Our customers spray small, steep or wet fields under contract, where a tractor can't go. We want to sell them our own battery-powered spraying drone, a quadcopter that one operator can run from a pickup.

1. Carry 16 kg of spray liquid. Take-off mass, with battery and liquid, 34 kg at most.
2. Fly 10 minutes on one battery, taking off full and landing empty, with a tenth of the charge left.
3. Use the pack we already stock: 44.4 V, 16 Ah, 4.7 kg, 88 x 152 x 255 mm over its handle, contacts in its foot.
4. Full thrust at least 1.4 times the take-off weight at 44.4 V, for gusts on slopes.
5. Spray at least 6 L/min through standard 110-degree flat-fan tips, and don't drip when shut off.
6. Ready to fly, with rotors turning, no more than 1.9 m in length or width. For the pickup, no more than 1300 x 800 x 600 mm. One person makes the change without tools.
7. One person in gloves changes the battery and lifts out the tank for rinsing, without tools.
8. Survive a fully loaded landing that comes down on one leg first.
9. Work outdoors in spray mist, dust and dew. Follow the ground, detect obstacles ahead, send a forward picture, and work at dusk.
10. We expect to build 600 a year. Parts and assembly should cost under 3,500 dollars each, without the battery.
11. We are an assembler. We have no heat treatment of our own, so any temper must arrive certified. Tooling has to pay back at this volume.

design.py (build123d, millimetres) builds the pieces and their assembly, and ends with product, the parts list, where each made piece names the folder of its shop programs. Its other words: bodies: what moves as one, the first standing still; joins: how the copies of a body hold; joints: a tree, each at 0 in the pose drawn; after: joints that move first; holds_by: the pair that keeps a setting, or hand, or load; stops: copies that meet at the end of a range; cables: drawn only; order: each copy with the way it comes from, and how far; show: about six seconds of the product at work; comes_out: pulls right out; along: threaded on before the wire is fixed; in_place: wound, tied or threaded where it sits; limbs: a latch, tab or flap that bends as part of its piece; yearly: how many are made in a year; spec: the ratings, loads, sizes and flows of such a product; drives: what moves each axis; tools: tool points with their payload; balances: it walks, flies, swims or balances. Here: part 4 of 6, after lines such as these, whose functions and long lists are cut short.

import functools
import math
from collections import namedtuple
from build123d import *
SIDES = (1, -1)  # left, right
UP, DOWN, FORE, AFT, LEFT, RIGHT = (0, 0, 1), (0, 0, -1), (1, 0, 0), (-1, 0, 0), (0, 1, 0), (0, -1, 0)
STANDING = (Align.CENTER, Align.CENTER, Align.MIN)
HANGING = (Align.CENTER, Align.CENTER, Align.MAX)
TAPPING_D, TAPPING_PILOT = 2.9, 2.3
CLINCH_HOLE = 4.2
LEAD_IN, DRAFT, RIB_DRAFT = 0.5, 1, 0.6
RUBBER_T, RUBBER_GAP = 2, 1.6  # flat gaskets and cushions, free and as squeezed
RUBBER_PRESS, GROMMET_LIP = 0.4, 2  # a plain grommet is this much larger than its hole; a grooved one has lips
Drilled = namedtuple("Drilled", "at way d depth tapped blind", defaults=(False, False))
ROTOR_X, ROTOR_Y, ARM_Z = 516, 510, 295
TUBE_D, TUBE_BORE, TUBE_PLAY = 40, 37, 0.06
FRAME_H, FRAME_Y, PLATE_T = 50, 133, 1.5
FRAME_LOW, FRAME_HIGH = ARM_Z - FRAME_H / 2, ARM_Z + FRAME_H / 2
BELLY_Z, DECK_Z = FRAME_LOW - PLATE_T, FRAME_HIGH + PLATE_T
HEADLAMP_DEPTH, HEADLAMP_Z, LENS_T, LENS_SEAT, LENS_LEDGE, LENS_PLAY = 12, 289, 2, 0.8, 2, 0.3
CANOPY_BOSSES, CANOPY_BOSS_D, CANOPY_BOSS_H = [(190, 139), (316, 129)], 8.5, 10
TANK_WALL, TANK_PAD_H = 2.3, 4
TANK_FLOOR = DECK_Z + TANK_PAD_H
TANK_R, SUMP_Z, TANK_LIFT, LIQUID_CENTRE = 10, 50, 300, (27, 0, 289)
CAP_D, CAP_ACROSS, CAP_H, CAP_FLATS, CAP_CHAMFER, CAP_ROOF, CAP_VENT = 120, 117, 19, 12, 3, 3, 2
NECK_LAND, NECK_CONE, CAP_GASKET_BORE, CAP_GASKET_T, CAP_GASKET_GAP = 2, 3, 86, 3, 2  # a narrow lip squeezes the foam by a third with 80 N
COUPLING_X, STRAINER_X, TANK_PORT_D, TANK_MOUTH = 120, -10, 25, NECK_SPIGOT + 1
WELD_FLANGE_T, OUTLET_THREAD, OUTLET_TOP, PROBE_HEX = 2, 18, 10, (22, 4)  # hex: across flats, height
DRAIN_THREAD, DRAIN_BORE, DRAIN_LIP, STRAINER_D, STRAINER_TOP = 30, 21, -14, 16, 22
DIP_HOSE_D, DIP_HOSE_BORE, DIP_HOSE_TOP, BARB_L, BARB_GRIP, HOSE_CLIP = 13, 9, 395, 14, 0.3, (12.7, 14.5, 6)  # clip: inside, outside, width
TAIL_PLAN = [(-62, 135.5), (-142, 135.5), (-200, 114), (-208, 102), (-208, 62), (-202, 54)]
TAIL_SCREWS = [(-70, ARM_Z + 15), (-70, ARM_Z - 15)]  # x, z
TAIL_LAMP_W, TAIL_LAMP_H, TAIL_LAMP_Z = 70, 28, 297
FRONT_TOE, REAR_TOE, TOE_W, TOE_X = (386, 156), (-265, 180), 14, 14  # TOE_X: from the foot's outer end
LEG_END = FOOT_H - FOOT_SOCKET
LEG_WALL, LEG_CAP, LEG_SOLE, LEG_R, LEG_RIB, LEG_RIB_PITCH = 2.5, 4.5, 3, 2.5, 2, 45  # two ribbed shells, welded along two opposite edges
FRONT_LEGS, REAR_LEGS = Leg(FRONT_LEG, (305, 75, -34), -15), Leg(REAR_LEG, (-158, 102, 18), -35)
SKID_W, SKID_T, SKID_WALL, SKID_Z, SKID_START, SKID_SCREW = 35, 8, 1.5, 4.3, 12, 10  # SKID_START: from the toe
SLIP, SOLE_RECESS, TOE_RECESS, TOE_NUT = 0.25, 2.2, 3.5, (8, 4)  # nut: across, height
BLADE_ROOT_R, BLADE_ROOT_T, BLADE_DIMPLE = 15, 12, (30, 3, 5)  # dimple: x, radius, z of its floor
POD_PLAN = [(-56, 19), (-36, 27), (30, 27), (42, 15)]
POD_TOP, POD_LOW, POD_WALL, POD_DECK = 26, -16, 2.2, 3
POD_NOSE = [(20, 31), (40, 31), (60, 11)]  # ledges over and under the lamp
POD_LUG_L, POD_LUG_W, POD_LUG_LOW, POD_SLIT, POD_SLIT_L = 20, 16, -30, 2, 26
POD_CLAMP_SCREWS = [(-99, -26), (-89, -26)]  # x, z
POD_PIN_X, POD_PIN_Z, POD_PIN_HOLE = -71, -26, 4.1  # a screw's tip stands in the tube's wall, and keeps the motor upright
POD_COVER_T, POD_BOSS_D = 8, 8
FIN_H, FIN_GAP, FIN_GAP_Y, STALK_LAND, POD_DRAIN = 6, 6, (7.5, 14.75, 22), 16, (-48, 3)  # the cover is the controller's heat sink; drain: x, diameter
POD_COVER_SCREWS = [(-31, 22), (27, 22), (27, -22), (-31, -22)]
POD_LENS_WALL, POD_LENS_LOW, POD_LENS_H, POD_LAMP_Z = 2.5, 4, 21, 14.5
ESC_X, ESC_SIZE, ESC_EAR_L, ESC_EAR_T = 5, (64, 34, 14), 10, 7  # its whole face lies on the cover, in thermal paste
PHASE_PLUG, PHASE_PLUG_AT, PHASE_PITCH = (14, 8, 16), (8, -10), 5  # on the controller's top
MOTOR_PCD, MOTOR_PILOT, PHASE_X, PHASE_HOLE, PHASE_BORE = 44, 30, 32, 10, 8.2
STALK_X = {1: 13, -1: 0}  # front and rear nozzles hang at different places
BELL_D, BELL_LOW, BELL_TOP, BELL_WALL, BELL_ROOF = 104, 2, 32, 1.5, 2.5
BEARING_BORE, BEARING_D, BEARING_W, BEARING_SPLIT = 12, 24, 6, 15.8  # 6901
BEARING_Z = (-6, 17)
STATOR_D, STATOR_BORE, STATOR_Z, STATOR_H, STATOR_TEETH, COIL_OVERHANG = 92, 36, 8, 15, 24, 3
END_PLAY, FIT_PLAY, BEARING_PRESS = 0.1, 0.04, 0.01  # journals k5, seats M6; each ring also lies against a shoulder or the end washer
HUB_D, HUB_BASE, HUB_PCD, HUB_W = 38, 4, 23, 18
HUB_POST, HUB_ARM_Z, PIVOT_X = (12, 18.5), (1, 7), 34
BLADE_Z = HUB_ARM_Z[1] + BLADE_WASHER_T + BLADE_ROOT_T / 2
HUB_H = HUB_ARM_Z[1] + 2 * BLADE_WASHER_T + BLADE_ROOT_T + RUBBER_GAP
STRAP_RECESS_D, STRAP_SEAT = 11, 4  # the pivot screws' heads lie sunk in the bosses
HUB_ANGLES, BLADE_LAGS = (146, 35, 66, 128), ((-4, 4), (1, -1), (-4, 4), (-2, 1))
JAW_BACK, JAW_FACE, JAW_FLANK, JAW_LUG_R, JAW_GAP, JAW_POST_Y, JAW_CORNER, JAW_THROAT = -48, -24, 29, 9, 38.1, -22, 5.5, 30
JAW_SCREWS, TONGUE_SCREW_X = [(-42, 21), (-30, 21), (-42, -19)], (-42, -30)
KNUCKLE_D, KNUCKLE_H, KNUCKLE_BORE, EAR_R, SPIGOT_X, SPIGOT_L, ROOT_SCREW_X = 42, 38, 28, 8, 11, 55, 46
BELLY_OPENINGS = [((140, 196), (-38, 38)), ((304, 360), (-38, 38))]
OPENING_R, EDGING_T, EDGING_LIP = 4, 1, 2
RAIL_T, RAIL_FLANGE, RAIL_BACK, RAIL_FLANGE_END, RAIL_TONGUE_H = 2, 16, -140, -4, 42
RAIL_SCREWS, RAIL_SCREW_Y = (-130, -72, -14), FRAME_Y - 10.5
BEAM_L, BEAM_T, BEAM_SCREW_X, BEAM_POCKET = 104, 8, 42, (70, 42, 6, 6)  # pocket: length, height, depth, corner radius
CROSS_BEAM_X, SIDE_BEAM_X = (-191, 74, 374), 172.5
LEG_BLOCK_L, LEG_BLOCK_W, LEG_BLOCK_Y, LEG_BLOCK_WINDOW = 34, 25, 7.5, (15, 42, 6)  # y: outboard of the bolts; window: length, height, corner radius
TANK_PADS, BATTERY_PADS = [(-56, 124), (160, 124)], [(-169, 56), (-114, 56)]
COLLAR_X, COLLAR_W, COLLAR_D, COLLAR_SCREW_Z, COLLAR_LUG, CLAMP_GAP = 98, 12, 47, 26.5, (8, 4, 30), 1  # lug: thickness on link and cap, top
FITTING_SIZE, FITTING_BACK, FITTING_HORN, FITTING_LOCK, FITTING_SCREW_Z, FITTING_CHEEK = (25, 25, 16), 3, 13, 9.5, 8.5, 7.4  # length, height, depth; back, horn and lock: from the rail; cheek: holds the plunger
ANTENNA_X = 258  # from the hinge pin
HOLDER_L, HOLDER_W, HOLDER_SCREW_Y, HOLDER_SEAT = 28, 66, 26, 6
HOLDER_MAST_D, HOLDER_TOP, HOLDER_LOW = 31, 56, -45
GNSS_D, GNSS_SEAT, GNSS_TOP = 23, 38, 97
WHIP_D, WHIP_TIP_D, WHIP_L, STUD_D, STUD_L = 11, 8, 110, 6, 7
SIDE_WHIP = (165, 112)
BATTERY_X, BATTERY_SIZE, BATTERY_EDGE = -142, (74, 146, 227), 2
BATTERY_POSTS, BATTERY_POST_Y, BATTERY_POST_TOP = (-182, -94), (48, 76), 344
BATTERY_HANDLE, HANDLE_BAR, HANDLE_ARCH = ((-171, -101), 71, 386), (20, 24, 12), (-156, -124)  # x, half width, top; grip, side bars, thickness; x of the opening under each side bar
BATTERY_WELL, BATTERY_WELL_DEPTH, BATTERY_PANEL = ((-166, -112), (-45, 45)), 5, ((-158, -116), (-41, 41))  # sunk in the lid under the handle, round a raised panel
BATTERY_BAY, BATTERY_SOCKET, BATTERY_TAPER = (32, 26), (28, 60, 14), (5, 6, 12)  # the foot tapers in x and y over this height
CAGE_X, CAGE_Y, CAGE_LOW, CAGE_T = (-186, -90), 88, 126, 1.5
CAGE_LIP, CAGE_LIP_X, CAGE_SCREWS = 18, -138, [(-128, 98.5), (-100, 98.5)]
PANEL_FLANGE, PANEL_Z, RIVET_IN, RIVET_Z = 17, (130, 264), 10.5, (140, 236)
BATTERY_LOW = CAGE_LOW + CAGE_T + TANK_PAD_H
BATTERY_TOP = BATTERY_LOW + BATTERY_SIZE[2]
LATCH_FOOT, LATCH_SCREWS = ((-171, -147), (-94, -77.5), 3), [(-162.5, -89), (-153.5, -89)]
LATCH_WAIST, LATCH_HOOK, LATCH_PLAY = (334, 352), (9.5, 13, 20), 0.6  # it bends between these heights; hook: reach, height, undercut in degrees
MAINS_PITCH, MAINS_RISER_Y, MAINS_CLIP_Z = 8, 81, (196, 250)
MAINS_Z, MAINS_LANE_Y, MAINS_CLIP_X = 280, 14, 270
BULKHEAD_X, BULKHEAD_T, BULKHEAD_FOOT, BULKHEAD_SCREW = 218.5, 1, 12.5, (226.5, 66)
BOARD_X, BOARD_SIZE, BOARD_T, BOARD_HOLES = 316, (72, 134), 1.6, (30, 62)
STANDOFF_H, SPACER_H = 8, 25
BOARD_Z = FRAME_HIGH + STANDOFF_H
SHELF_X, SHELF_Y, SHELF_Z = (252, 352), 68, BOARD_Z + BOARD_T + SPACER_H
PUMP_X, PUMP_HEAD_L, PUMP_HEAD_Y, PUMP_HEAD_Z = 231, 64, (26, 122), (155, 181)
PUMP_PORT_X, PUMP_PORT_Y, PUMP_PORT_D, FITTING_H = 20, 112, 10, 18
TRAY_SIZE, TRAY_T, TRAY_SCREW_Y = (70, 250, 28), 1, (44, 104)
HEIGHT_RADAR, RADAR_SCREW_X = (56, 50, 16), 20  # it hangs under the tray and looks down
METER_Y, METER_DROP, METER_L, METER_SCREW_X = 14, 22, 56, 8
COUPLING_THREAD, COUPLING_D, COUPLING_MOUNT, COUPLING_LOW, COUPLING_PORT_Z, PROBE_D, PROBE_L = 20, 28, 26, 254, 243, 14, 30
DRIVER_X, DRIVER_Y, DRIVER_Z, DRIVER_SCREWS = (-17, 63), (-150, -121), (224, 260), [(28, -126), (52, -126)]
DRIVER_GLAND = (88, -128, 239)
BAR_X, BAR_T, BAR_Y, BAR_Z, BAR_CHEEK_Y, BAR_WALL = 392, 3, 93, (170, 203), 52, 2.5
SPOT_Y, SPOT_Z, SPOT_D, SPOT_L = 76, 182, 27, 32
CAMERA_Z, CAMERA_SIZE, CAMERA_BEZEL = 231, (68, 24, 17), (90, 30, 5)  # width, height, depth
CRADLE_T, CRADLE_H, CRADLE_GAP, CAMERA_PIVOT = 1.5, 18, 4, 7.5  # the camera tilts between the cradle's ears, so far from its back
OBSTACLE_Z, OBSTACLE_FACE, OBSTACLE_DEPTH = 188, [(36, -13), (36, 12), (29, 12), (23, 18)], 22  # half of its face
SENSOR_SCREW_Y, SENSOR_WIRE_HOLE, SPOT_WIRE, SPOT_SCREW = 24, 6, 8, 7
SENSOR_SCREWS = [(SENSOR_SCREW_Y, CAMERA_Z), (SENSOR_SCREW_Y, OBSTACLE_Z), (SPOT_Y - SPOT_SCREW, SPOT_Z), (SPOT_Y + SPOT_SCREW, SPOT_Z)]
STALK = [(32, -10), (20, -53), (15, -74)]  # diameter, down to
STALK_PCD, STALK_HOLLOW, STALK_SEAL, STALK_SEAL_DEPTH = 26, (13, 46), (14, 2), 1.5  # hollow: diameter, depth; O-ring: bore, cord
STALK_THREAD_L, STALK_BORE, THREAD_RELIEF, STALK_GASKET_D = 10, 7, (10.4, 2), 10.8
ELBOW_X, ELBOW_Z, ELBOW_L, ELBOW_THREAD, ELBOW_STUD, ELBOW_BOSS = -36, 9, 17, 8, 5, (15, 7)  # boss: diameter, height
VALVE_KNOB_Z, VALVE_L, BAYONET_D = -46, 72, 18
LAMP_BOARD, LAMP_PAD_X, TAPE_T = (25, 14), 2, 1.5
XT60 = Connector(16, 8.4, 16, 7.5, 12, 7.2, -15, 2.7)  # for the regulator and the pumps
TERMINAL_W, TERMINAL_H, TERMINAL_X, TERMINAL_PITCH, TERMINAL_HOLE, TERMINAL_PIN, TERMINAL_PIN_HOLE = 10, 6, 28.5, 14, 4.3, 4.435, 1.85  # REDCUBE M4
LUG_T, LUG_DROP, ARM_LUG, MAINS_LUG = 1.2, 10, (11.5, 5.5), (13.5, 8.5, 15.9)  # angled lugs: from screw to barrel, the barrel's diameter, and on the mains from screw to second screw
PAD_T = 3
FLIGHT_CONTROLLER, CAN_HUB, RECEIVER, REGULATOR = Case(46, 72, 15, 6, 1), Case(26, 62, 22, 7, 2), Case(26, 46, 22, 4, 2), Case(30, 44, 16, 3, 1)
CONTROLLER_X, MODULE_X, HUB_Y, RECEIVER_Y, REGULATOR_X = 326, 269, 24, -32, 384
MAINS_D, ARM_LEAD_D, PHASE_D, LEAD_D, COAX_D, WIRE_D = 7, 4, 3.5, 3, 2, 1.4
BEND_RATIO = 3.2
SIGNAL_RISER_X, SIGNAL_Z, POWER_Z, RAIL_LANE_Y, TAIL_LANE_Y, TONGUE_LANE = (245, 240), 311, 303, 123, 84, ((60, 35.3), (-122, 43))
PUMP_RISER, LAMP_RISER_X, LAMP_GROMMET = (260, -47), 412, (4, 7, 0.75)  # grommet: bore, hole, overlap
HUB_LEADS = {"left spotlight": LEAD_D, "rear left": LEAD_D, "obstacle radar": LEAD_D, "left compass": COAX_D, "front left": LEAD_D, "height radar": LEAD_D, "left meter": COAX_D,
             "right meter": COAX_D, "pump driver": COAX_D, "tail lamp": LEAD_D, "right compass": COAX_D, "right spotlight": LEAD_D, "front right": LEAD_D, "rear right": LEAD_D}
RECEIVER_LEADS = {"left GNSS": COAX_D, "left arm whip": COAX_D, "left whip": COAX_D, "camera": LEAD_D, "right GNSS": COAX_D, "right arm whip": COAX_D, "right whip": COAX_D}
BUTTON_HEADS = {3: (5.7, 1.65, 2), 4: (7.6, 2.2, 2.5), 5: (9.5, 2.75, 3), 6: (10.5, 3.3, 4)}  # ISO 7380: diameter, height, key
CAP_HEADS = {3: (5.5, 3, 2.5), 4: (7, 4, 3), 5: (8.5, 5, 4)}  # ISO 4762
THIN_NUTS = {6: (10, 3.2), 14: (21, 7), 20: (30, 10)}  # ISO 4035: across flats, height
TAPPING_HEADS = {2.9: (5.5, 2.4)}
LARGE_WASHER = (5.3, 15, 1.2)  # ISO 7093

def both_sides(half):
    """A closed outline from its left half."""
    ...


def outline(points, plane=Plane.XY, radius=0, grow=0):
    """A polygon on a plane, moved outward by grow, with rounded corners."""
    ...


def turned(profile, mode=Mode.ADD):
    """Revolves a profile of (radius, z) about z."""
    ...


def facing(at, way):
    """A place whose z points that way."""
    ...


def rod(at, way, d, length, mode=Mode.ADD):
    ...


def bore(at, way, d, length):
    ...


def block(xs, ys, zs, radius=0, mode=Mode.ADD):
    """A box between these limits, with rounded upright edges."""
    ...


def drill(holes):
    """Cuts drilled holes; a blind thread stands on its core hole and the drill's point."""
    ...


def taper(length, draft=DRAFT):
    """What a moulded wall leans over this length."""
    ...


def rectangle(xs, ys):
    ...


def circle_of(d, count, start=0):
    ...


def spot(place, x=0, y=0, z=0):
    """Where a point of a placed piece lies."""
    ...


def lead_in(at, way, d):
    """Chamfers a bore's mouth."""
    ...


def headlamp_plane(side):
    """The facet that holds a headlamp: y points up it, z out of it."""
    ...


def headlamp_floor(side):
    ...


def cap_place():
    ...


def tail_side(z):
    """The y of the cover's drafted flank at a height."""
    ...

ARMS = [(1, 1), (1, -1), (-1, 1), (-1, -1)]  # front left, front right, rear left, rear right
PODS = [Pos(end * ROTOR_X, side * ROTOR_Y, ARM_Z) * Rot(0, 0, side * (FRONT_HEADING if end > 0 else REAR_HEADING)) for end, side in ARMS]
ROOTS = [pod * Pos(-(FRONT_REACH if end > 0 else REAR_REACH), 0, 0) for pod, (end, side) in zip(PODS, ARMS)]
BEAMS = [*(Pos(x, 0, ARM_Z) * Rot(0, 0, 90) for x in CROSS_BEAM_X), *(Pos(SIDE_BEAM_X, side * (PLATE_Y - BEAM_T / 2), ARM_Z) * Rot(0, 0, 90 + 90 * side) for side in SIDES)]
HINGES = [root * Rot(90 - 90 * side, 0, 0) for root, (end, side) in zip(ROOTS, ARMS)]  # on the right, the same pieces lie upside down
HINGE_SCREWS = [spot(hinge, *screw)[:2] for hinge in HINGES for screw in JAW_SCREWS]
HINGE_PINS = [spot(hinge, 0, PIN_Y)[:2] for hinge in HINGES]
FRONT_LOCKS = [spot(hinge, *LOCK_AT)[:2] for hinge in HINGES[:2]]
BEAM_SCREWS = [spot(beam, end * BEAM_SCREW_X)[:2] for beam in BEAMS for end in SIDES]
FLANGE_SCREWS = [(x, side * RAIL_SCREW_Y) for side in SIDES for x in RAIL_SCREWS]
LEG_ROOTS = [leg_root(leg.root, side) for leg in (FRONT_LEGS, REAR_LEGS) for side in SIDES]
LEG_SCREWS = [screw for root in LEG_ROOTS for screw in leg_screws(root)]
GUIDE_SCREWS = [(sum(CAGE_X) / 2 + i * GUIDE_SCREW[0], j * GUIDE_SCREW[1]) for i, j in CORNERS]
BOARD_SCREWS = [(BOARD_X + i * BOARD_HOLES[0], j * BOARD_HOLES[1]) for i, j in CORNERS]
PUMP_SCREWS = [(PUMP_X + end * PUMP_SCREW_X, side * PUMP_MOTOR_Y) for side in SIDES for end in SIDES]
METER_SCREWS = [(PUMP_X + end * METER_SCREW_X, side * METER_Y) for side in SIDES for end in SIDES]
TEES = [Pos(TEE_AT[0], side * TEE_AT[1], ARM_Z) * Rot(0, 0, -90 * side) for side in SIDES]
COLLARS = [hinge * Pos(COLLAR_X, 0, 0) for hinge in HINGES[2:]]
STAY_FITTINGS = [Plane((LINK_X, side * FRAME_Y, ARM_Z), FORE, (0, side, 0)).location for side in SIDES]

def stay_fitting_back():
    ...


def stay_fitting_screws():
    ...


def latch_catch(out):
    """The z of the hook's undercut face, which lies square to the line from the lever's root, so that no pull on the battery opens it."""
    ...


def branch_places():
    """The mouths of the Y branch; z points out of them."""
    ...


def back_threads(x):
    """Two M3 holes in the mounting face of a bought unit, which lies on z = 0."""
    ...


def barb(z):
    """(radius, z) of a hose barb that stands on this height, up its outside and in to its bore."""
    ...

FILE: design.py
def make_coupling_probe():
    inside, stud = barb(0)[-1][0], OUTLET_THREAD / 2
    with BuildPart() as probe:
        turned([(inside, -PROBE_L), (PROBE_D / 2 - 1, -PROBE_L), (PROBE_D / 2, 2 - PROBE_L), (PROBE_D / 2, -WELD_FLANGE_T), (stud, -WELD_FLANGE_T), (stud, OUTLET_TOP), *barb(OUTLET_TOP)])
        with BuildSketch(Plane.XY.offset(-WELD_FLANGE_T)):
            RegularPolygon(PROBE_HEX[0] / 2, 6, major_radius=False)
            Circle(inside, mode=Mode.SUBTRACT)
        extrude(amount=-PROBE_HEX[1])
    return probe.part


def make_dip_hose():
    with BuildPart() as hose:
        with BuildLine(Plane.XZ):
            FilletPolyline((STRAINER_X, SUMP_Z + STRAINER_TOP), (STRAINER_X, DIP_HOSE_TOP), (COUPLING_X, DIP_HOSE_TOP), (COUPLING_X, TANK_FLOOR + OUTLET_TOP), radius=BEND_RATIO * DIP_HOSE_D)
        with BuildSketch(Plane((STRAINER_X, 0, SUMP_Z + STRAINER_TOP))):
            Circle(DIP_HOSE_D / 2)
            Circle(DIP_HOSE_BORE / 2, mode=Mode.SUBTRACT)
        sweep()
    return hose.part


def make_drain_neck():
    inside, spigot, stud = DRAIN_BORE / 2, TANK_PORT_D / 2 - 0.1, DRAIN_THREAD / 2
    with BuildPart() as neck:
        turned([(inside, DRAIN_LIP), (stud, DRAIN_LIP), (stud, -WELD_FLANGE_T), (spigot + 5, -WELD_FLANGE_T), (spigot + 5, 0), (spigot, 0), (spigot, TANK_WALL), (inside, TANK_WALL)])
    return neck.part

def make_drain_cap():
    """It presses the strainer's flange on the gasket."""
    floor, mouth = DRAIN_LIP - RUBBER_GAP - WELD_FLANGE_T, -WELD_FLANGE_T - 1.5
    with BuildPart() as cap:
        with BuildSketch(Plane.XY.offset(mouth)):
            RegularPolygon(DRAIN_THREAD / 2 + CAP_ROOF, CAP_FLATS, major_radius=False)
        extrude(amount=floor - CAP_ROOF - mouth)
        bore((0, 0, floor), UP, DRAIN_THREAD, -floor)
    return cap.part


def make_cap_breather():
    with BuildPart() as breather:
        turned([(CAP_VENT, 0), (10, 0), (10, 2), (7, 2), (7, 8), (CAP_VENT, 8)])
    return breather.part


def make_sump_strainer():
    """With the drain's cap off, it pulls out on the dip hose for cleaning."""
    seat, flange = DRAIN_LIP - RUBBER_GAP, DRAIN_THREAD / 2 - 1.2
    with BuildPart() as strainer:
        turned([(0, seat - WELD_FLANGE_T), (flange, seat - WELD_FLANGE_T), (flange, seat), (STRAINER_D / 2, seat), (STRAINER_D / 2, STRAINER_TOP), *barb(STRAINER_TOP), (barb(0)[-1][0], seat), (0, seat)])
        with Locations((0, 0, -2)):
            with PolarLocations(STRAINER_D / 2, 8):
                Box(STRAINER_D - 6, 2, STRAINER_TOP, mode=Mode.SUBTRACT)
    return strainer.part


# ---------------------------------------------------------------- electrics


def battery_handle():
    """A U with round edges; its side bars curl down to the lid behind, and stand on raked legs in front."""
    ((back, front), half, top), (grip, bar, thick), foot = BATTERY_HANDLE, HANDLE_BAR, BATTERY_TOP - 6
    with BuildPart() as handle:
        with BuildSketch(Plane.XZ) as flank:
            Polygon((back + 9, foot), (front - 12, foot), (front + 1, top - thick), (front + 1, top), (back, top), (back, top - thick - 6), align=None)
            fillet(flank.vertices().group_by(Axis.X)[0], 11)
            add(outline(rectangle(HANDLE_ARCH, (BATTERY_POST_TOP, top - thick)), radius=7), mode=Mode.SUBTRACT)
        extrude(amount=2 * half, both=True)
        with BuildSketch():
            add(outline(rectangle((2 * back, front), (-half, half)), radius=18))
            add(outline(rectangle((2 * back, front - grip), (bar - half, half - bar)), radius=5), mode=Mode.SUBTRACT)
        extrude(amount=2 * top, mode=Mode.INTERSECT)
        fillet([edge for edge in handle.edges().group_by(Axis.Z)[-1] if edge.center().X > back + 12], 2)
    return handle.part


def make_battery():
    length, width, height = BATTERY_SIZE
    with BuildPart() as pack:
        block((BATTERY_X - length / 2, BATTERY_X + length / 2), (-width / 2, width / 2), (BATTERY_LOW, BATTERY_TOP), 6)
        chamfer(pack.edges().group_by(Axis.Z)[-1], BATTERY_EDGE)
        block(*BATTERY_WELL, (BATTERY_TOP - BATTERY_WELL_DEPTH, BATTERY_TOP), 3, Mode.SUBTRACT)
        block(*BATTERY_PANEL, (BATTERY_TOP - BATTERY_WELL_DEPTH, BATTERY_TOP - 1), 2)
        for side in SIDES:
            for x, inward in zip(BATTERY_POSTS, (18, -22)):
                post = rectangle((x, x + inward), (side * BATTERY_POST_Y[0], side * BATTERY_POST_Y[1]))
                extrude(outline(post, Plane.XY.offset(BATTERY_LOW), 3.5), BATTERY_POST_TOP - BATTERY_LOW)
            notch = [(side * (out - LATCH_FOOT[1][1]), latch_catch(out) - LATCH_PLAY) for out in (0, -LATCH_HOOK[0] - 1.5)]
            extrude(outline([*notch, (notch[1][0], notch[0][1])], Plane.YZ.offset(HANDLE_ARCH[0])), HANDLE_ARCH[1] - HANDLE_ARCH[0], mode=Mode.SUBTRACT)
        add(battery_handle())
        for plane, faces, lead in ((Plane.XZ, BATTERY_POSTS, BATTERY_TAPER[0]), (Plane.YZ, (-BATTERY_POST_Y[1], BATTERY_POST_Y[1]), BATTERY_TAPER[1])):
            for face, inward in zip(faces, SIDES):  # lead-ins all round the foot
                extrude(outline([(face, BATTERY_LOW), (face + lead * inward, BATTERY_LOW), (face, BATTERY_LOW + BATTERY_TAPER[2])], plane), 2 * width, both=True, mode=Mode.SUBTRACT)
        with BuildSketch(Plane((BATTERY_X, 0, BATTERY_POST_TOP + 1))):  # the lid's seam
            Rectangle(length + 2, width + 2)
            RectangleRounded(length - 2, width - 2, 5, mode=Mode.SUBTRACT)
        extrude(amount=1.2, mode=Mode.SUBTRACT)
        block((BATTERY_X - BATTERY_BAY[0] / 2, BATTERY_X + BATTERY_BAY[0] / 2), (-width, width), (BATTERY_LOW, BATTERY_LOW + BATTERY_BAY[1]), mode=Mode.SUBTRACT)
        for side in SIDES:
            rod((BATTERY_X, side * 8, BATTERY_LOW + 1), UP, 8, BATTERY_BAY[1])  # contact pins
    return pack.part


def make_battery_socket():
    width, length, height = BATTERY_SOCKET
    with BuildPart() as socket:
        block((-length / 2, length / 2), (-width / 2, width / 2), (0, height), 4)
        for end in SIDES:
            bore((end * 8, 0, height), DOWN, 8.06, height - 3)
            lead_in((end * 8, 0, height), DOWN, 9)
        drill(back_threads(length / 3))
    return socket.part


def make_mains_clip():
    """Its adhesive back lies at y = 0, and the cables run along z."""
    centre = MAINS_RISER_Y - CAGE_Y + CAGE_T
    with BuildPart() as clip:
        block((-MAINS_PITCH - 1, MAINS_PITCH + 1), (centre - 3, 0), (-4, 4))
        for side in SIDES:
            bore((side * MAINS_PITCH / 2, centre, -4), UP, MAINS_D + 0.1, 8)
    return clip.part


def edging(opening):
    """A rubber channel round the edge of a plate's cable opening, about that opening's middle."""
    length, width = (high - low for low, high in opening)
    with BuildPart() as channel:
        for grow, height, mode in ((EDGING_LIP, PLATE_T / 2 + EDGING_T, Mode.ADD), (EDGING_LIP, PLATE_T / 2, Mode.SUBTRACT), (0, PLATE_T / 2, Mode.ADD), (-EDGING_T, PLATE_T + EDGING_T, Mode.SUBTRACT)):
            with BuildSketch():
                RectangleRounded(length + 2 * grow, width + 2 * grow, OPENING_R + grow)
            extrude(amount=height, both=True, mode=mode)
    return channel.part


def make_power_board():
    with BuildPart() as board:
        with BuildSketch():
            RectangleRounded(*BOARD_SIZE, 3)
            with GridLocations(2 * BOARD_HOLES[0], 2 * BOARD_HOLES[1], 2, 2):
                Circle(1.6, mode=Mode.SUBTRACT)
            with Locations([spot(Pos(-BOARD_X, 0) * terminal)[:2] for terminal in TERMINALS]):
                Circle(TERMINAL_HOLE / 2, mode=Mode.SUBTRACT)
                with GridLocations(TERMINAL_PIN, TERMINAL_PIN, 3, 3):
                    Circle(TERMINAL_PIN_HOLE / 2, mode=Mode.SUBTRACT)
            with Locations([spot(Pos(-BOARD_X, 0) * outlet, XT60.pin_x, pole * XT60.pitch / 2)[:2] for outlet in OUTLETS for pole in SIDES]):
                Circle(XT60.hole / 2, mode=Mode.SUBTRACT)
        extrude(amount=BOARD_T)
    return board.part


def make_board_terminal():
    with BuildPart() as terminal:
        Box(TERMINAL_W, TERMINAL_W, TERMINAL_H, align=STANDING)
        bore((0, 0, 0), UP, 4, TERMINAL_H)
    return terminal.part


def ring_lug(reach, barrel, pitch=0):
    """Its barrel hangs over the board's edge; with a pitch, it has a second hole farther in."""
    with BuildPart() as lug:
        with BuildSketch():
            with Locations(((reach - pitch) / 2, 0)):
                SlotCenterToCenter(reach + pitch, TERMINAL_W - 1)
            with Locations([(-x, 0) for x in {0, pitch}]):
                Circle(TERMINAL_HOLE / 2, mode=Mode.SUBTRACT)
        extrude(amount=LUG_T)
        rod((reach, 0, 0), DOWN, barrel, LUG_DROP)
    return lug.part


def make_lamp_board():
    with BuildPart() as board:
        with BuildSketch():
            RectangleRounded(*LAMP_BOARD, 1)
        extrude(amount=BOARD_T)
    return board.part


def make_lamp_tape():
    with BuildPart() as tape:
        Box(*LAMP_BOARD, TAPE_T, align=STANDING)
    return tape.part


def plug_key(kind, grow=0):
    """The keyed nose of a power plug, across x."""
    half, low, high = kind.width / 2 - 1.5, 1.4, kind.height - 1.4
    return outline([(-half, low), (half - 2, low), (half, low + 1.6), (half, high - 1.6), (half - 2, high), (-half, high)], Plane.YZ, grow=grow)


def power_socket(kind):
    with BuildPart() as socket:
        block((-kind.length, 0), (-kind.width / 2, kind.width / 2), (0, kind.height))
        extrude(plug_key(kind), -kind.nose - 0.5, mode=Mode.SUBTRACT)
    return socket.part


def power_plug(kind):
    with BuildPart() as plug:
        block((0, kind.grip), (-kind.width / 2, kind.width / 2), (0, kind.height), 1)
        extrude(plug_key(kind, 0.02), -kind.nose)
    return plug.part


def case_sockets(case):
    """(y, z) of a unit's sockets, column by column from the left."""
    return [(((case.columns - 1) / 2 - column) * (case.width - 6) / case.columns, (row + 0.5) * case.height / case.rows) for column in range(case.columns) for row in range(case.rows)]


def cased_unit(case):
    """A box of avionics, with plain sockets in each end."""
    with BuildPart() as unit:
        block((-case.length / 2, case.length / 2), (-case.width / 2, case.width / 2), (0, case.height), 3)
        chamfer(unit.edges().group_by(Axis.Z)[-1], 1)
        with Locations([(end * case.length / 2, y, z) for end in SIDES for y, z in case_sockets(case)]):
            Box(2, (case.width - 6) / case.columns - 2, 4.5, mode=Mode.SUBTRACT)
    return unit.part


def make_damping_pad():
    with BuildPart() as pad:
        with BuildSketch():
            RectangleRounded(*FLIGHT_CONTROLLER[:2], 3)
        extrude(amount=PAD_T)
    return pad.part


def driver_threads():
    return [Drilled((x, y, BELLY_Z), DOWN, 3, 8) for x, y in DRIVER_SCREWS]


def make_pump_driver():
    with BuildPart() as driver:
        block(DRIVER_X, DRIVER_Y, DRIVER_Z)
        for z in range(DRIVER_Z[0] + 2, DRIVER_Z[1] - 1, 3):
            block(DRIVER_X, (DRIVER_Y[0], DRIVER_Y[0] + 5), (z, z + 1.6), mode=Mode.SUBTRACT)  # fins
        rod(DRIVER_GLAND, AFT, 10, DRIVER_GLAND[0] - DRIVER_X[1])
        for x, y in DRIVER_SCREWS:
            rod((x, y, DRIVER_Z[1]), UP, 8, BELLY_Z - DRIVER_Z[1])
        drill(driver_threads())
    return driver.part


def make_height_radar():
    with BuildPart() as unit:
        Box(*HEIGHT_RADAR, align=STANDING)
        fillet(unit.edges().filter_by(Axis.Z), 3)
        chamfer(unit.edges().group_by(Axis.Z)[-1], 1.5)
        drill(back_threads(RADAR_SCREW_X))
        rod((0, 0, 0), DOWN, 2 * SENSOR_WIRE_HOLE - 1, BAR_T)  # the lead's sleeve
    return unit.part


def make_obstacle_radar():
    x, y = OBSTACLE_FACE[-1]
    with BuildPart() as unit:
        extrude(outline([*OBSTACLE_FACE, *((-u, v) for u, v in OBSTACLE_FACE[::-1])], radius=2), OBSTACLE_DEPTH)
        chamfer(unit.edges().group_by(Axis.Z)[-1], 0.8)
        drill(back_threads(SENSOR_SCREW_Y))
        for side in SIDES:
            bore((side * (x - 6), y - 4.5, OBSTACLE_DEPTH), DOWN, 3.5, 3)  # the case's sunk screws
    return unit.part


def camera_threads():
    return [Drilled((side * CAMERA_SIZE[0] / 2, 0, CAMERA_PIVOT), (-side, 0, 0), 3, 8) for side in SIDES]


def make_camera():
    (width, height, depth), (across, high, rim) = CAMERA_SIZE, CAMERA_BEZEL
    with BuildPart() as camera:
        block((-width / 2, width / 2), (-height / 2, height / 2), (0, depth), 2)
        with BuildSketch(Plane.XY.offset(depth)):
            SlotOverall(across, high)
        extrude(amount=rim)
        fillet(camera.edges().group_by(Axis.Z)[-1], 1.5)
        with BuildSketch(Plane.XY.offset(depth + rim)):
            SlotOverall(across - 7, high - 7)
            with GridLocations((across - high) / 2, 0, 3, 1):
                Circle(8, mode=Mode.SUBTRACT)
                Circle(5.5)
        extrude(amount=-2, mode=Mode.SUBTRACT)
        drill(camera_threads())
    return camera.part


def make_spotlight():
    with BuildPart() as lamp:
        turned([(0, 0), (SPOT_D / 2, 0), (SPOT_D / 2, SPOT_L - 1), (SPOT_D / 2 - 1, SPOT_L), (SPOT_D / 2 - 2.5, SPOT_L), (SPOT_D / 2 - 3, SPOT_L - 1), (0, SPOT_L - 1)])
        rod((0, SPOT_WIRE, 0), DOWN, SENSOR_WIRE_HOLE - 0.5, BAR_T)  # the leads' sleeve
        drill(back_threads(SPOT_SCREW))
    return lamp.part


def make_gnss_antenna():
    height = GNSS_TOP - GNSS_SEAT
    with BuildPart() as antenna:
        Cylinder(GNSS_D / 2, height, align=STANDING)
        fillet(antenna.edges().group_by(Axis.Z)[-1], 2.5)
        rod((0, 0, 0), DOWN, STUD_D, STUD_L)
    return antenna.part


def make_whip_antenna():
    with BuildPart() as whip:
        turned([(0, -STUD_L), (STUD_D / 2, -STUD_L), (STUD_D / 2, 0), (WHIP_D / 2, 0), (WHIP_TIP_D / 2, WHIP_L - 2), (WHIP_TIP_D / 2 - 1.5, WHIP_L), (0, WHIP_L)])
        with Locations([(0, 0, WHIP_L - 5 - 3 * k) for k in range(4)]):
            Torus(WHIP_TIP_D / 2 + 0.3, 0.6, mode=Mode.SUBTRACT)
    return whip.part


# ---------------------------------------------------------------- standard parts


def socket_screw(d, length, head, key):
    with BuildPart() as screw:
        turned([(0, -length), (0.4 * d, -length), (d / 2, 0.12 * d - length), (d / 2, 0), *head])
        with BuildSketch(Plane.XY.offset(head[-1][1])):
            RegularPolygon(key / 2, 6, major_radius=False)
        extrude(amount=-0.55 * head[-1][1], mode=Mode.SUBTRACT)
    return screw.part


@functools.cache
def button_screw(d, length):
    across, height, key = BUTTON_HEADS[d]
    return socket_screw(d, length, [(across / 2, 0), (across / 2, 0.15 * height), (0.43 * across, 0.5 * height), (0.24 * across, height), (0, height)], key)


@functools.cache
def cap_screw(d, length):
    across, height, key = CAP_HEADS[d]
    return socket_screw(d, length, [(across / 2, 0), (across / 2, 0.9 * height), (0.45 * across, height), (0, height)], key)


@functools.cache
def tapping_screw(d=TAPPING_D, length=9.5):
    across, height = TAPPING_HEADS[d]
    with BuildPart() as screw:
        turned([(0, -length), (0.1 * d, -length), (d / 2, 0.8 * d - length), (d / 2, 0), (across / 2, 0), (across / 2, 0.6 * height), (across / 3, height), (0, height)])
        with Locations((0, 0, height)):
            with PolarLocations(0, 2, angular_range=180):
                Box(d, 0.7, height, mode=Mode.SUBTRACT)
    return screw.part


@functools.cache
def ring(inside, outside, height):
    """A washer, gasket, grommet or bearing ring; with a negative height, an insert."""
    with BuildPart() as part:
        with BuildSketch():
            Circle(outside / 2)
            Circle(inside / 2, mode=Mode.SUBTRACT)
        extrude(amount=height)
    return part.part


def grommet(inside, hole, overlap):
    """A grooved grommet in a plate that lies on z = 0."""
    lip = hole / 2 + overlap
    with BuildPart() as part:
        turned([(inside / 2, -GROMMET_LIP), (lip, -GROMMET_LIP), (lip, 0), (hole / 2, 0), (hole / 2, PLATE_T), (lip, PLATE_T), (lip, PLATE_T + GROMMET_LIP), (inside / 2, PLATE_T + GROMMET_LIP)])
    return part.part


def o_ring(inside, cord):
    with BuildPart() as part:
        Torus((inside + cord) / 2, cord / 2)
    return part.part


def set_screw(d, length):
    with BuildPart() as screw:
        Cylinder(d / 2, length, align=HANGING)
        with BuildSketch():
            RegularPolygon(d / 4, 6, major_radius=False)
        extrude(amount=-0.4 * d, mode=Mode.SUBTRACT)
    return screw.part


def bearing_outer_ring():
    seal, race = BEARING_SPLIT / 2 + 0.05, BEARING_D / 2 - 1.9
    with BuildPart() as part:
        turned([(seal, 0.3), (race, 0.3), (race, 0), (BEARING_D / 2, 0), (BEARING_D / 2, BEARING_W), (race, BEARING_W), (race, BEARING_W - 0.3), (seal, BEARING_W - 0.3)])
    return part.part


def square_nut(d, across, height):
    with BuildPart() as nut:
        Box(across, across, height, align=STANDING)
        bore((0, 0, 0), UP, d, height)
    return nut.part


def thin_nut(d):
    flats, height = THIN_NUTS[d]
    with BuildPart() as nut:
        with BuildSketch():
            RegularPolygon(flats / 2, 6, major_radius=False)
            Circle(d / 2, mode=Mode.SUBTRACT)
        extrude(amount=height)
    return nut.part


@functools.cache
def clinch_nut():
    with BuildPart() as nut:
        turned([(1.5, -0.9), (CLINCH_HOLE / 2, -0.9), (CLINCH_HOLE / 2, 0), (3.15, 0), (3.15, 1.5), (1.5, 1.5)])
    return nut.part


def bonded_standoff():
    """Its foot is bonded under a plate that lies on z = 0."""
    with BuildPart() as standoff:
        turned([(1.5, -0.8), (5, -0.8), (5, 0), (CLINCH_HOLE / 2, 0), (CLINCH_HOLE / 2, STANDOFF_H), (1.5, STANDOFF_H)])
    return standoff.part


def hex_spacer():
    with BuildPart() as spacer:
        with BuildSketch():
            RegularPolygon(2.75, 6, major_radius=False)
        extrude(amount=SPACER_H)
        rod((0, 0, 0), DOWN, 3, 7)
        bore((0, 0, SPACER_H), DOWN, 3, 8)
    return spacer.part


def rubber_pad():
    with BuildPart() as pad:
        Cone(6.7, 8, TANK_PAD_H, align=HANGING)
    return pad.part


def rivet():
    grip = 2 * CAGE_T
    with BuildPart() as part:
        turned([(0, 1.8), (1.6, 1.3), (2.6, 0), (1.5, 0), (1.5, -grip), (2.6, -grip), (1.6, -grip - 1.3), (0, -grip - 1.8)])
    return part.part


# ---------------------------------------------------------------- places of the copies

FLIP = Rot(180, 0, 0)
UPRIGHT = Plane.YZ.location  # z forward, y up
HANDS = [-end * side for end, side in ARMS]  # 1: anticlockwise from above
MOTORS = [pod * Pos(0, 0, POD_TOP) for pod in PODS]
ROTORS = [Pos(motor.position) * Rot(0, 0, angle) for motor, angle in zip(MOTORS, HUB_ANGLES)]
HUBS = [rotor * Pos(0, 0, BELL_TOP) for rotor in ROTORS]
PIVOTS = [hub * Rot(0, 0, turn) * Pos(PIVOT_X, 0, 0) for hub in HUBS for turn in (0, 180)]
BLADES = [pivot * Pos(0, 0, BLADE_Z) * Rot(0, 0, lag) for pivot, lag in zip(PIVOTS, sum(BLADE_LAGS, ()))]
COVERS = [pod * Pos(0, 0, POD_LOW - POD_COVER_T) for pod in PODS]
CONTROLLERS = [cover * Pos(ESC_X, 0, POD_COVER_T) for cover in COVERS]
ELBOWS = [cover * Pos(ELBOW_X, 0, POD_COVER_T + ELBOW_BOSS[1]) for cover in COVERS]
STALKS = [cover * Pos(STALK_X[end], 0, 0) for cover, (end, side) in zip(COVERS, ARMS)]
VALVES = [Pos(spot(stalk, z=STALK[-1][1])) * Rot(0, 0, 90 + 90 * end) for stalk, (end, side) in zip(STALKS, ARMS)]
BRANCHES = [valve * Pos(0, 0, -VALVE_L) for valve in VALVES]
MOUTHS = [branch * mouth for branch in BRANCHES for mouth in branch_places()]
MASTS = [root * Pos(ANTENNA_X, 0, 0) for root in ROOTS[2:]]
LOCKS = [*(Pos(x, y, BELLY_Z) * FLIP for x, y in FRONT_LOCKS), *(fitting * facing((stay_fitting_back(), 0, FITTING_LOCK), AFT) for fitting in STAY_FITTINGS)]
FEET = [Plane((toe[0], side * toe[1], 0), (other[0] - toe[0], side * (other[1] - toe[1]), 0), UP).location
        for toe, other in ((FRONT_TOE, REAR_TOE), (REAR_TOE, FRONT_TOE)) for side in SIDES]
PANELS = [Pos(CAGE_X[0], 0, 0), Pos(CAGE_X[1], 0, 0) * Rot(0, 0, 180)]
PUMPS = [Pos(PUMP_X, 0, 0) * Rot(0, 0, turn) for turn in (0, 180)]
TRAY_Z = PUMP_HEAD_Z[0] - TRAY_T
OUTLETS = [Pos(BOARD_X, side * BOARD_SIZE[1] / 2, BOARD_Z + BOARD_T) * Rot(0, 0, side * 90) for side in SIDES]
ARM_TERMINALS = [Pos(BOARD_X - TERMINAL_X, side * (2 + end + pole / 2) * TERMINAL_PITCH, BOARD_Z + BOARD_T) * Rot(0, 0, 180) for end, side in ARMS for pole in SIDES]
MAINS_TERMINALS = [Pos(BOARD_X + TERMINAL_X, side * (1 + pole / 2) * TERMINAL_PITCH, BOARD_Z + BOARD_T) for side in SIDES for pole in SIDES]
TERMINALS = [*MAINS_TERMINALS, *(terminal * Pos(-MAINS_LUG[2], 0, 0) for terminal in MAINS_TERMINALS), *ARM_TERMINALS]  # each mains lug lies on two
TANK_OUTLET, DRAIN = Pos(COUPLING_X, 0, TANK_FLOOR), Pos(STRAINER_X, 0, SUMP_Z)
TAIL_LAMP = facing((CROSS_BEAM_X[0] - BEAM_T / 2 + BEAM_POCKET[2], 0, TAIL_LAMP_Z), AFT)
CRADLE = Pos(BAR_X, 0, CAMERA_Z) * UPRIGHT
SHELF_TOP = SHELF_Z + PLATE_T


def lifted(places, z):
    return [place * Pos(0, 0, z) for place in places]


def on_top(points, z):
    return [Pos(x, y, z) for x, y in points]


def beneath(points, z):
    return [Pos(x, y, z) * FLIP for x, y in points]


def each(places, within):
    return [place * local for place in places for local in within]


AT = {
    # Centre frame
    "Belly plate": [Pos(0, 0, BELLY_Z)],
    "Deck plate": [Pos(0, 0, FRAME_HIGH)],
    "Arm jaw": HINGES,
    "Frame beam": BEAMS,
    "Side rail": [Pos(0, 0, ARM_Z), Pos(0, 0, ARM_Z) * FLIP],
    "Stay fitting": STAY_FITTINGS,
    "Leg block": [root * Rot(0, 0, 90 - 90 * side) * Pos(0, LEG_BLOCK_Y, 0) for root, side in zip(LEG_ROOTS, 2 * SIDES)],
    "Belly screw, thread lock": beneath(HINGE_SCREWS + BEAM_SCREWS[:4] + BEAM_SCREWS[6:], BELLY_Z),
    "Deck screw, thread lock": on_top(HINGE_SCREWS + BEAM_SCREWS + LEG_SCREWS, DECK_Z),
    "Tongue screw, thread lock": each(HINGES[2:], [facing((x, JAW_FLANK + RAIL_T, 0), LEFT) for x in TONGUE_SCREW_X]),
    "Fitting screw, thread lock": each(STAY_FITTINGS, beneath(stay_fitting_screws(), -RAIL_T)),
    "Rail nut": [place for side in SIDES for place in (
        *on_top([(x, side * RAIL_SCREW_Y) for x in RAIL_SCREWS], FRAME_LOW + RAIL_T), *beneath([(x, side * RAIL_SCREW_Y) for x in RAIL_SCREWS], FRAME_HIGH - RAIL_T),
        *(facing((x, side * (FRAME_Y - RAIL_T), z), (0, -side, 0)) for x, z in TAIL_SCREWS))],
    "Rail screw, thread lock": beneath(FLANGE_SCREWS, BELLY_Z) + on_top(FLANGE_SCREWS, DECK_Z),
    "Tank pad": beneath(both_sides(TANK_PADS), DECK_Z),
    "Deck grommet": [Pos(LAMP_RISER_X, 0, FRAME_HIGH)],
    "Cable seal": [Pos(0, 0, DECK_Z)],
    "Belly grommet": [Pos(sum(xs) / 2, 0, BELLY_Z + PLATE_T / 2) for xs, ys in BELLY_OPENINGS],
    # Landing gear
    **{f"{end} {hand} leg {shell} shell": [Rot(0, 0, -side * leg.turn)]
       for end, leg in (("Front", FRONT_LEGS), ("Rear", REAR_LEGS)) for hand, side in zip(("left", "right"), SIDES) for shell in ("inner", "outer")},

    "Toe nut": on_top(both_sides([FRONT_TOE]) + both_sides([REAR_TOE]), LEG_END + LEG_SOLE + 0.02),
    "Leg sleeve": beneath(LEG_SCREWS, BELLY_Z),
    "Leg washer": beneath(LEG_SCREWS, BELLY_Z - LEG_CAP),
    "Leg screw": beneath(LEG_SCREWS, BELLY_Z - LEG_CAP - LARGE_WASHER[2]),
    "Foot": FEET,
    "Skid": each(FEET[2:], [Pos(SKID_START, 0, SKID_Z)]),
    "Skid screw": each(FEET, beneath([(SKID_START + SKID_SCREW, 0)], SOLE_RECESS)),
    "Toe screw": each(FEET, beneath([(0, 0)], TOE_RECESS)),
    # Battery bay
    "Cage panel": PANELS,
    "Cage rivet": each(PANELS, [facing((RIVET_IN, side * CAGE_Y, z), (0, side, 0)) for side in SIDES for z in RIVET_Z]),
    "Cage nut": on_top(both_sides(CAGE_SCREWS), FRAME_LOW),
    "Cage screw, thread lock": beneath(both_sides(CAGE_SCREWS), BELLY_Z - CAGE_T),
    "Battery pad": beneath(both_sides(BATTERY_PADS), CAGE_LOW + CAGE_T),
    "Battery socket": [Pos(BATTERY_X, 0, CAGE_LOW + CAGE_T) * Rot(0, 0, 90)],
    "Battery socket screw": beneath(both_sides([(BATTERY_X, BATTERY_SOCKET[1] / 3)]), CAGE_LOW),
    "Battery guide": [Pos(sum(CAGE_X) / 2, 0, CAGE_LOW + CAGE_T) * Rot(0, 0, turn) for turn in (0, 180)],
    "Guide screw": beneath(GUIDE_SCREWS, CAGE_LOW),
    "Mains clip": [*(Pos(BATTERY_X, side * (CAGE_Y - CAGE_T), z) * Rot(0, 0, 90 - 90 * side) for side in SIDES for z in MAINS_CLIP_Z),
                   *(Plane((MAINS_CLIP_X, side * MAINS_LANE_Y, FRAME_LOW), RIGHT, FORE).location for side in SIDES)],
    "Latch screw": [Pos(x, y, DECK_Z + LATCH_FOOT[2] - taper(LATCH_FOOT[1][1] - y, RIB_DRAFT)) for x, y in LATCH_SCREWS],
    # Arms
    "Front arm tube": ROOTS[:2],
    "Rear arm tube": ROOTS[2:],
    "Front arm knuckle": HINGES[:2],
    "Rear arm knuckle": HINGES[2:],
    "Root screw, thread lock": each(ROOTS, beneath([(ROOT_SCREW_X, 0)], (TUBE_PLAY - TUBE_D) / 2)),
    "Hinge pin": on_top(HINGE_PINS, DECK_Z),
    "Hinge screw, thread lock": beneath(HINGE_PINS, BELLY_Z),
    "Index plunger body": LOCKS,
    "Index plunger pin": LOCKS,
    "Stay link": COLLARS,
    "Stay collar": each(COLLARS, [FLIP]),
    "Collar screw": each(COLLARS, [facing((0, -COLLAR_LUG[1], end * COLLAR_SCREW_Z), RIGHT) for end in SIDES]),
    "Antenna mast": MASTS,
    "Whip holder": MASTS,
    "Mast insert": lifted(MASTS, GNSS_SEAT),
    "Whip insert": each(MASTS, beneath([(0, 0)], HOLDER_LOW)),
    "Holder insert": each(MASTS, on_top(both_sides([(0, HOLDER_SCREW_Y)]), -CLAMP_GAP / 2)),
    "Holder screw": each(MASTS, on_top(both_sides([(0, HOLDER_SCREW_Y)]), HOLDER_SEAT)),
    "GNSS antenna": lifted(MASTS, GNSS_SEAT),
    "Whip antenna": each(MASTS, beneath([(0, 0)], HOLDER_LOW)) + beneath(both_sides([SIDE_WHIP]), BELLY_Z),
    "Whip nut": on_top(both_sides([SIDE_WHIP]), FRAME_LOW),
    # Pods
    "Motor pod": PODS,
    "Pod clamp screw": each(PODS, [facing((x, -POD_LUG_W / 2, z), RIGHT) for x, z in POD_CLAMP_SCREWS]),
    "Pod pin screw, thread lock": each(PODS, beneath([(POD_PIN_X, 0)], POD_PIN_Z)),
    "Front pod cover": COVERS[:2],
    "Rear pod cover": COVERS[2:],
    "Pod cover screw, thread lock": each(COVERS, beneath(POD_COVER_SCREWS, FIN_H)),
    "Gallery plug, thread sealant": each(COVERS, [facing((POD_PLAN[0][0], 0, POD_COVER_T / 2), AFT), facing((POD_PLAN[-1][0], 0, POD_COVER_T / 2), FORE)]),
    "Speed controller": CONTROLLERS,
    "Phase plug": each(CONTROLLERS, [Pos(*PHASE_PLUG_AT, ESC_SIZE[2])]),
    "Controller screw, thread lock": each(COVERS, beneath(both_sides([(ESC_X, FIN_GAP_Y[-1])]), FIN_H)),
    "Lamp board": [*each(PODS, [facing((POD_PLAN[-1][0], 0, POD_LAMP_Z), FORE)]), *map(headlamp_floor, SIDES), TAIL_LAMP * Pos(0, 0, TAPE_T)],
    "Lamp tape": [TAIL_LAMP],
    "Pod lens": lifted(PODS, POD_LENS_LOW),
    "Lens screw": each(PODS, [facing((POD_COVER_SCREWS[1][0], side * (POD_NOSE[0][1] + POD_LENS_WALL + 0.12), POD_LAMP_Z), (0, side, 0)) for side in SIDES]),
    # Motors and propellers
    "Phase grommet": each(MOTORS, [Pos(PHASE_X, 0, -POD_DECK - 1)]),
    "Stator carrier": MOTORS,
    "Motor screw, thread lock": each(MOTORS, beneath(circle_of(MOTOR_PCD, 4, 45), -POD_DECK)),
    "Motor stator": lifted(MOTORS, STATOR_Z),
    "Bearing outer ring": each(MOTORS, [Pos(0, 0, z) for z in BEARING_Z]),
    "Bearing inner ring": each(MOTORS, [Pos(0, 0, z) for z in BEARING_Z]),
    "Motor shaft": ROTORS,
    "Bearing spacer": lifted(ROTORS, BEARING_Z[0] + BEARING_W),
    "Motor bell": ROTORS,
    "Motor rotor ring": lifted(ROTORS, STATOR_Z),
    "Shaft washer": each(ROTORS, beneath([(0, 0)], BEARING_Z[0] - END_PLAY)),
    "Shaft screw, thread lock": each(ROTORS, beneath([(0, 0)], BEARING_Z[0] - END_PLAY - LARGE_WASHER[2])),
    "Propeller hub": HUBS,
    "Hub screw, thread lock": each(HUBS, on_top(circle_of(HUB_PCD, 4, 45), HUB_BASE)),
    "Hub strap": lifted(HUBS, HUB_H),
    "Pivot sleeve": lifted(PIVOTS, HUB_ARM_Z[1]),
    "Blade washer": each(PIVOTS, [Pos(0, 0, HUB_ARM_Z[1]), Pos(0, 0, BLADE_Z + BLADE_ROOT_T / 2)]),
    "Blade cushion": lifted(PIVOTS, HUB_H - RUBBER_GAP),
    "Pivot screw, thread lock": lifted(PIVOTS, HUB_H + STRAP_SEAT),
    "Anticlockwise blade": [place for k, place in enumerate(BLADES) if HANDS[k // 2] > 0],
    "Clockwise blade": [place for k, place in enumerate(BLADES) if HANDS[k // 2] < 0],
    # Spray line
    "Nozzle stalk": STALKS,
    "Stalk seal": lifted(STALKS, -STALK_SEAL_DEPTH / 2),
    "Stalk screw": each(STALKS, beneath(circle_of(STALK_PCD, 4, 45), STALK[0][1])),
    "Stalk gasket": each(STALKS, beneath([(0, 0)], STALK[-1][1] - STALK_THREAD_L)),
    "Hose elbow": ELBOWS,
    "Drip valve": VALVES,
    "Y branch": BRANCHES,
    "Tip gasket": MOUTHS,
    "Spray tip": lifted(MOUTHS, RUBBER_GAP),
    "Nozzle cap": MOUTHS,
    "Filler neck": [cap_place()],
    "Tank cap": [cap_place()],
    "Cap gasket": lifted([cap_place()], -CAP_ROOF - CAP_GASKET_T),
    "Cap breather": each([cap_place()], beneath([(0, 0)], -CAP_ROOF)),
    "Outlet boss": [TANK_OUTLET],
    "Coupling probe": [TANK_OUTLET],
    "Hose clip": [TANK_OUTLET * Pos(0, 0, OUTLET_TOP + 2), DRAIN * Pos(0, 0, STRAINER_TOP + 2)],
    "Drain neck": [DRAIN],
    "Drain gasket": lifted([DRAIN], DRAIN_LIP - RUBBER_T),
    "Sump strainer": [DRAIN],
    "Drain cap": [DRAIN],
    "Coupling grommet": [Pos(COUPLING_X, 0, BELLY_Z)],
    "Coupling socket": [Pos(COUPLING_X, 0, 0)],
    "Coupling nut": beneath([(COUPLING_X, 0)], BELLY_Z - GROMMET_LIP),
    "Suction tee": [Pos(COUPLING_X, 0, COUPLING_PORT_Z) * FLIP * Rot(0, 0, 90)],
    "Pump": PUMPS,
    "Pump screw": on_top(PUMP_SCREWS, FRAME_LOW),
    "Hose fitting": each(PUMPS, [Pos(end * PUMP_PORT_X, PUMP_PORT_Y, PUMP_HEAD_Z[1]) for end in SIDES]),
    "Pump tray": [Pos(PUMP_X, 0, TRAY_Z)],
    "Height radar": beneath([(PUMP_X, 0)], TRAY_Z),
    "Radar screw": each(PUMPS, on_top([(RADAR_SCREW_X, 0)], TRAY_Z + TRAY_T)),
    "Tray screw": each(PUMPS, beneath([(0, y) for y in TRAY_SCREW_Y], TRAY_Z)),
    "Flow meter": beneath(both_sides([(PUMP_X, METER_Y)]), BELLY_Z),
    "Meter screw": on_top(METER_SCREWS, FRAME_LOW),
    "Hose tee": TEES,
    "Tee nut": beneath([spot(tee)[:2] for tee in TEES], BELLY_Z),
    "Driver screw, thread lock": on_top(DRIVER_SCREWS, FRAME_LOW),
    # Avionics
    "Deck nut": beneath(LATCH_SCREWS + both_sides([BULKHEAD_SCREW]), FRAME_HIGH),
    "Bulkhead screw, thread lock": on_top(both_sides([BULKHEAD_SCREW]), DECK_Z + BULKHEAD_T),
    "Board standoff": on_top(BOARD_SCREWS, FRAME_HIGH),
    "Power board": [Pos(BOARD_X, 0, BOARD_Z)],
    "Board terminal": TERMINALS,
    "Mains lug": lifted(MAINS_TERMINALS, TERMINAL_H),
    "Arm lug": lifted(ARM_TERMINALS, TERMINAL_H),
    "Terminal screw": lifted(TERMINALS, TERMINAL_H + LUG_T),
    "Power socket": OUTLETS,
    "Power plug": OUTLETS,
    "Shelf spacer": on_top(BOARD_SCREWS, BOARD_Z + BOARD_T),
    "Avionics shelf": [Pos(0, 0, SHELF_Z)],
    "Shelf screw": on_top(BOARD_SCREWS, SHELF_TOP),
    "Damping pad": [Pos(CONTROLLER_X, 0, SHELF_TOP)],
    "Flight controller": [Pos(CONTROLLER_X, 0, SHELF_TOP + PAD_T)],
    "Signal hub": [Pos(MODULE_X, HUB_Y, SHELF_TOP)],
    "Radio receiver": [Pos(MODULE_X, RECEIVER_Y, SHELF_TOP)],
    "Regulator": [Pos(REGULATOR_X, 0, DECK_Z)],
    "Bracket screw, thread lock": beneath(BEAM_SCREWS[4:6], BELLY_Z - BAR_T),
    "Camera cradle": [CRADLE],
    "Cradle nut": each([CRADLE], on_top([(side * SENSOR_SCREW_Y, 0) for side in SIDES], CRADLE_T)),
    "Camera": lifted([CRADLE], CRADLE_T + CRADLE_GAP),
    "Camera screw": each([CRADLE], [facing((side * (CAMERA_SIZE[0] / 2 + CRADLE_T), 0, CRADLE_T + CRADLE_GAP + CAMERA_PIVOT), (side, 0, 0)) for side in SIDES]),
    "Obstacle radar": [Pos(BAR_X, 0, OBSTACLE_Z) * UPRIGHT],
    "Spotlight": [Pos(BAR_X, side * SPOT_Y, SPOT_Z) * UPRIGHT for side in SIDES],
    "Sensor screw": [facing((BAR_X - BAR_T, side * y, z), AFT) for y, z in SENSOR_SCREWS for side in SIDES],
    # Covers
    "Canopy insert": beneath(both_sides(CANOPY_BOSSES), DECK_Z),
    "Canopy screw": beneath(both_sides(CANOPY_BOSSES), FRAME_HIGH),
    "Left headlamp lens": [headlamp_plane(1).offset(-LENS_SEAT).location],
    "Right headlamp lens": [headlamp_plane(-1).offset(-LENS_SEAT).location],
    "Tail lens": [facing((TAIL_PLAN[-1][0] + LENS_SEAT, 0, TAIL_LAMP_Z), AFT)],
    "Tail screw": [facing((x, side * (tail_side(z) + 0.02), z), (0, side, 0)) for side in SIDES for x, z in TAIL_SCREWS],
}


# ---------------------------------------------------------------- harness

ARM_NAMES = ["front left", "front right", "rear left", "rear right"]
POLES = ((1, "red rubber"), (-1, "black rubber"))
HOSE = "#9fb8dc plastic"


def cable(d, corners, finish="black rubber"):
    """Straight runs between corners, joined by arcs. A corner is a point on the frame, or (body, point)."""
    bodies, points = zip(*((c[0], Vector(c[1])) if isinstance(c[0], str) else ("frame", Vector(c)) for c in corners))
    ways = [(b - a).normalized() for a, b in zip(points, points[1:])]
    through = [(bodies[0], points[0], ways[0])]
    for body, point, before, after in zip(bodies[1:], points[1:], ways, ways[1:]):
        reach = BEND_RATIO * d * math.tan(math.radians(before.get_angle(after)) / 2) + 0.5
        through += [(body, point - before * reach, before), (body, point + after * reach, after)]
    through.append((bodies[-1], points[-1], ways[-1]))
    return {"d": d, "finish": finish, "through": [[body, [round(v, 2) for v in point], [round(v, 4) for v in way]] for body, point, way in through]}


def up_to_socket(name, aside=0):
    """Up through the cable seal into a lead's own socket in the signal hub or the receiver."""
    leads, case, centre = (HUB_LEADS, CAN_HUB, HUB_Y) if name in HUB_LEADS else (RECEIVER_LEADS, RECEIVER, RECEIVER_Y)
    number = list(leads).index(name)
    x, (y, z) = SIGNAL_RISER_X[number % case.rows], case_sockets(case)[number]
    return [(along, centre + y + aside, height) for along, height in ((x, SIGNAL_Z), (x, SHELF_TOP + z), (MODULE_X - case.length / 2, SHELF_TOP + z))]
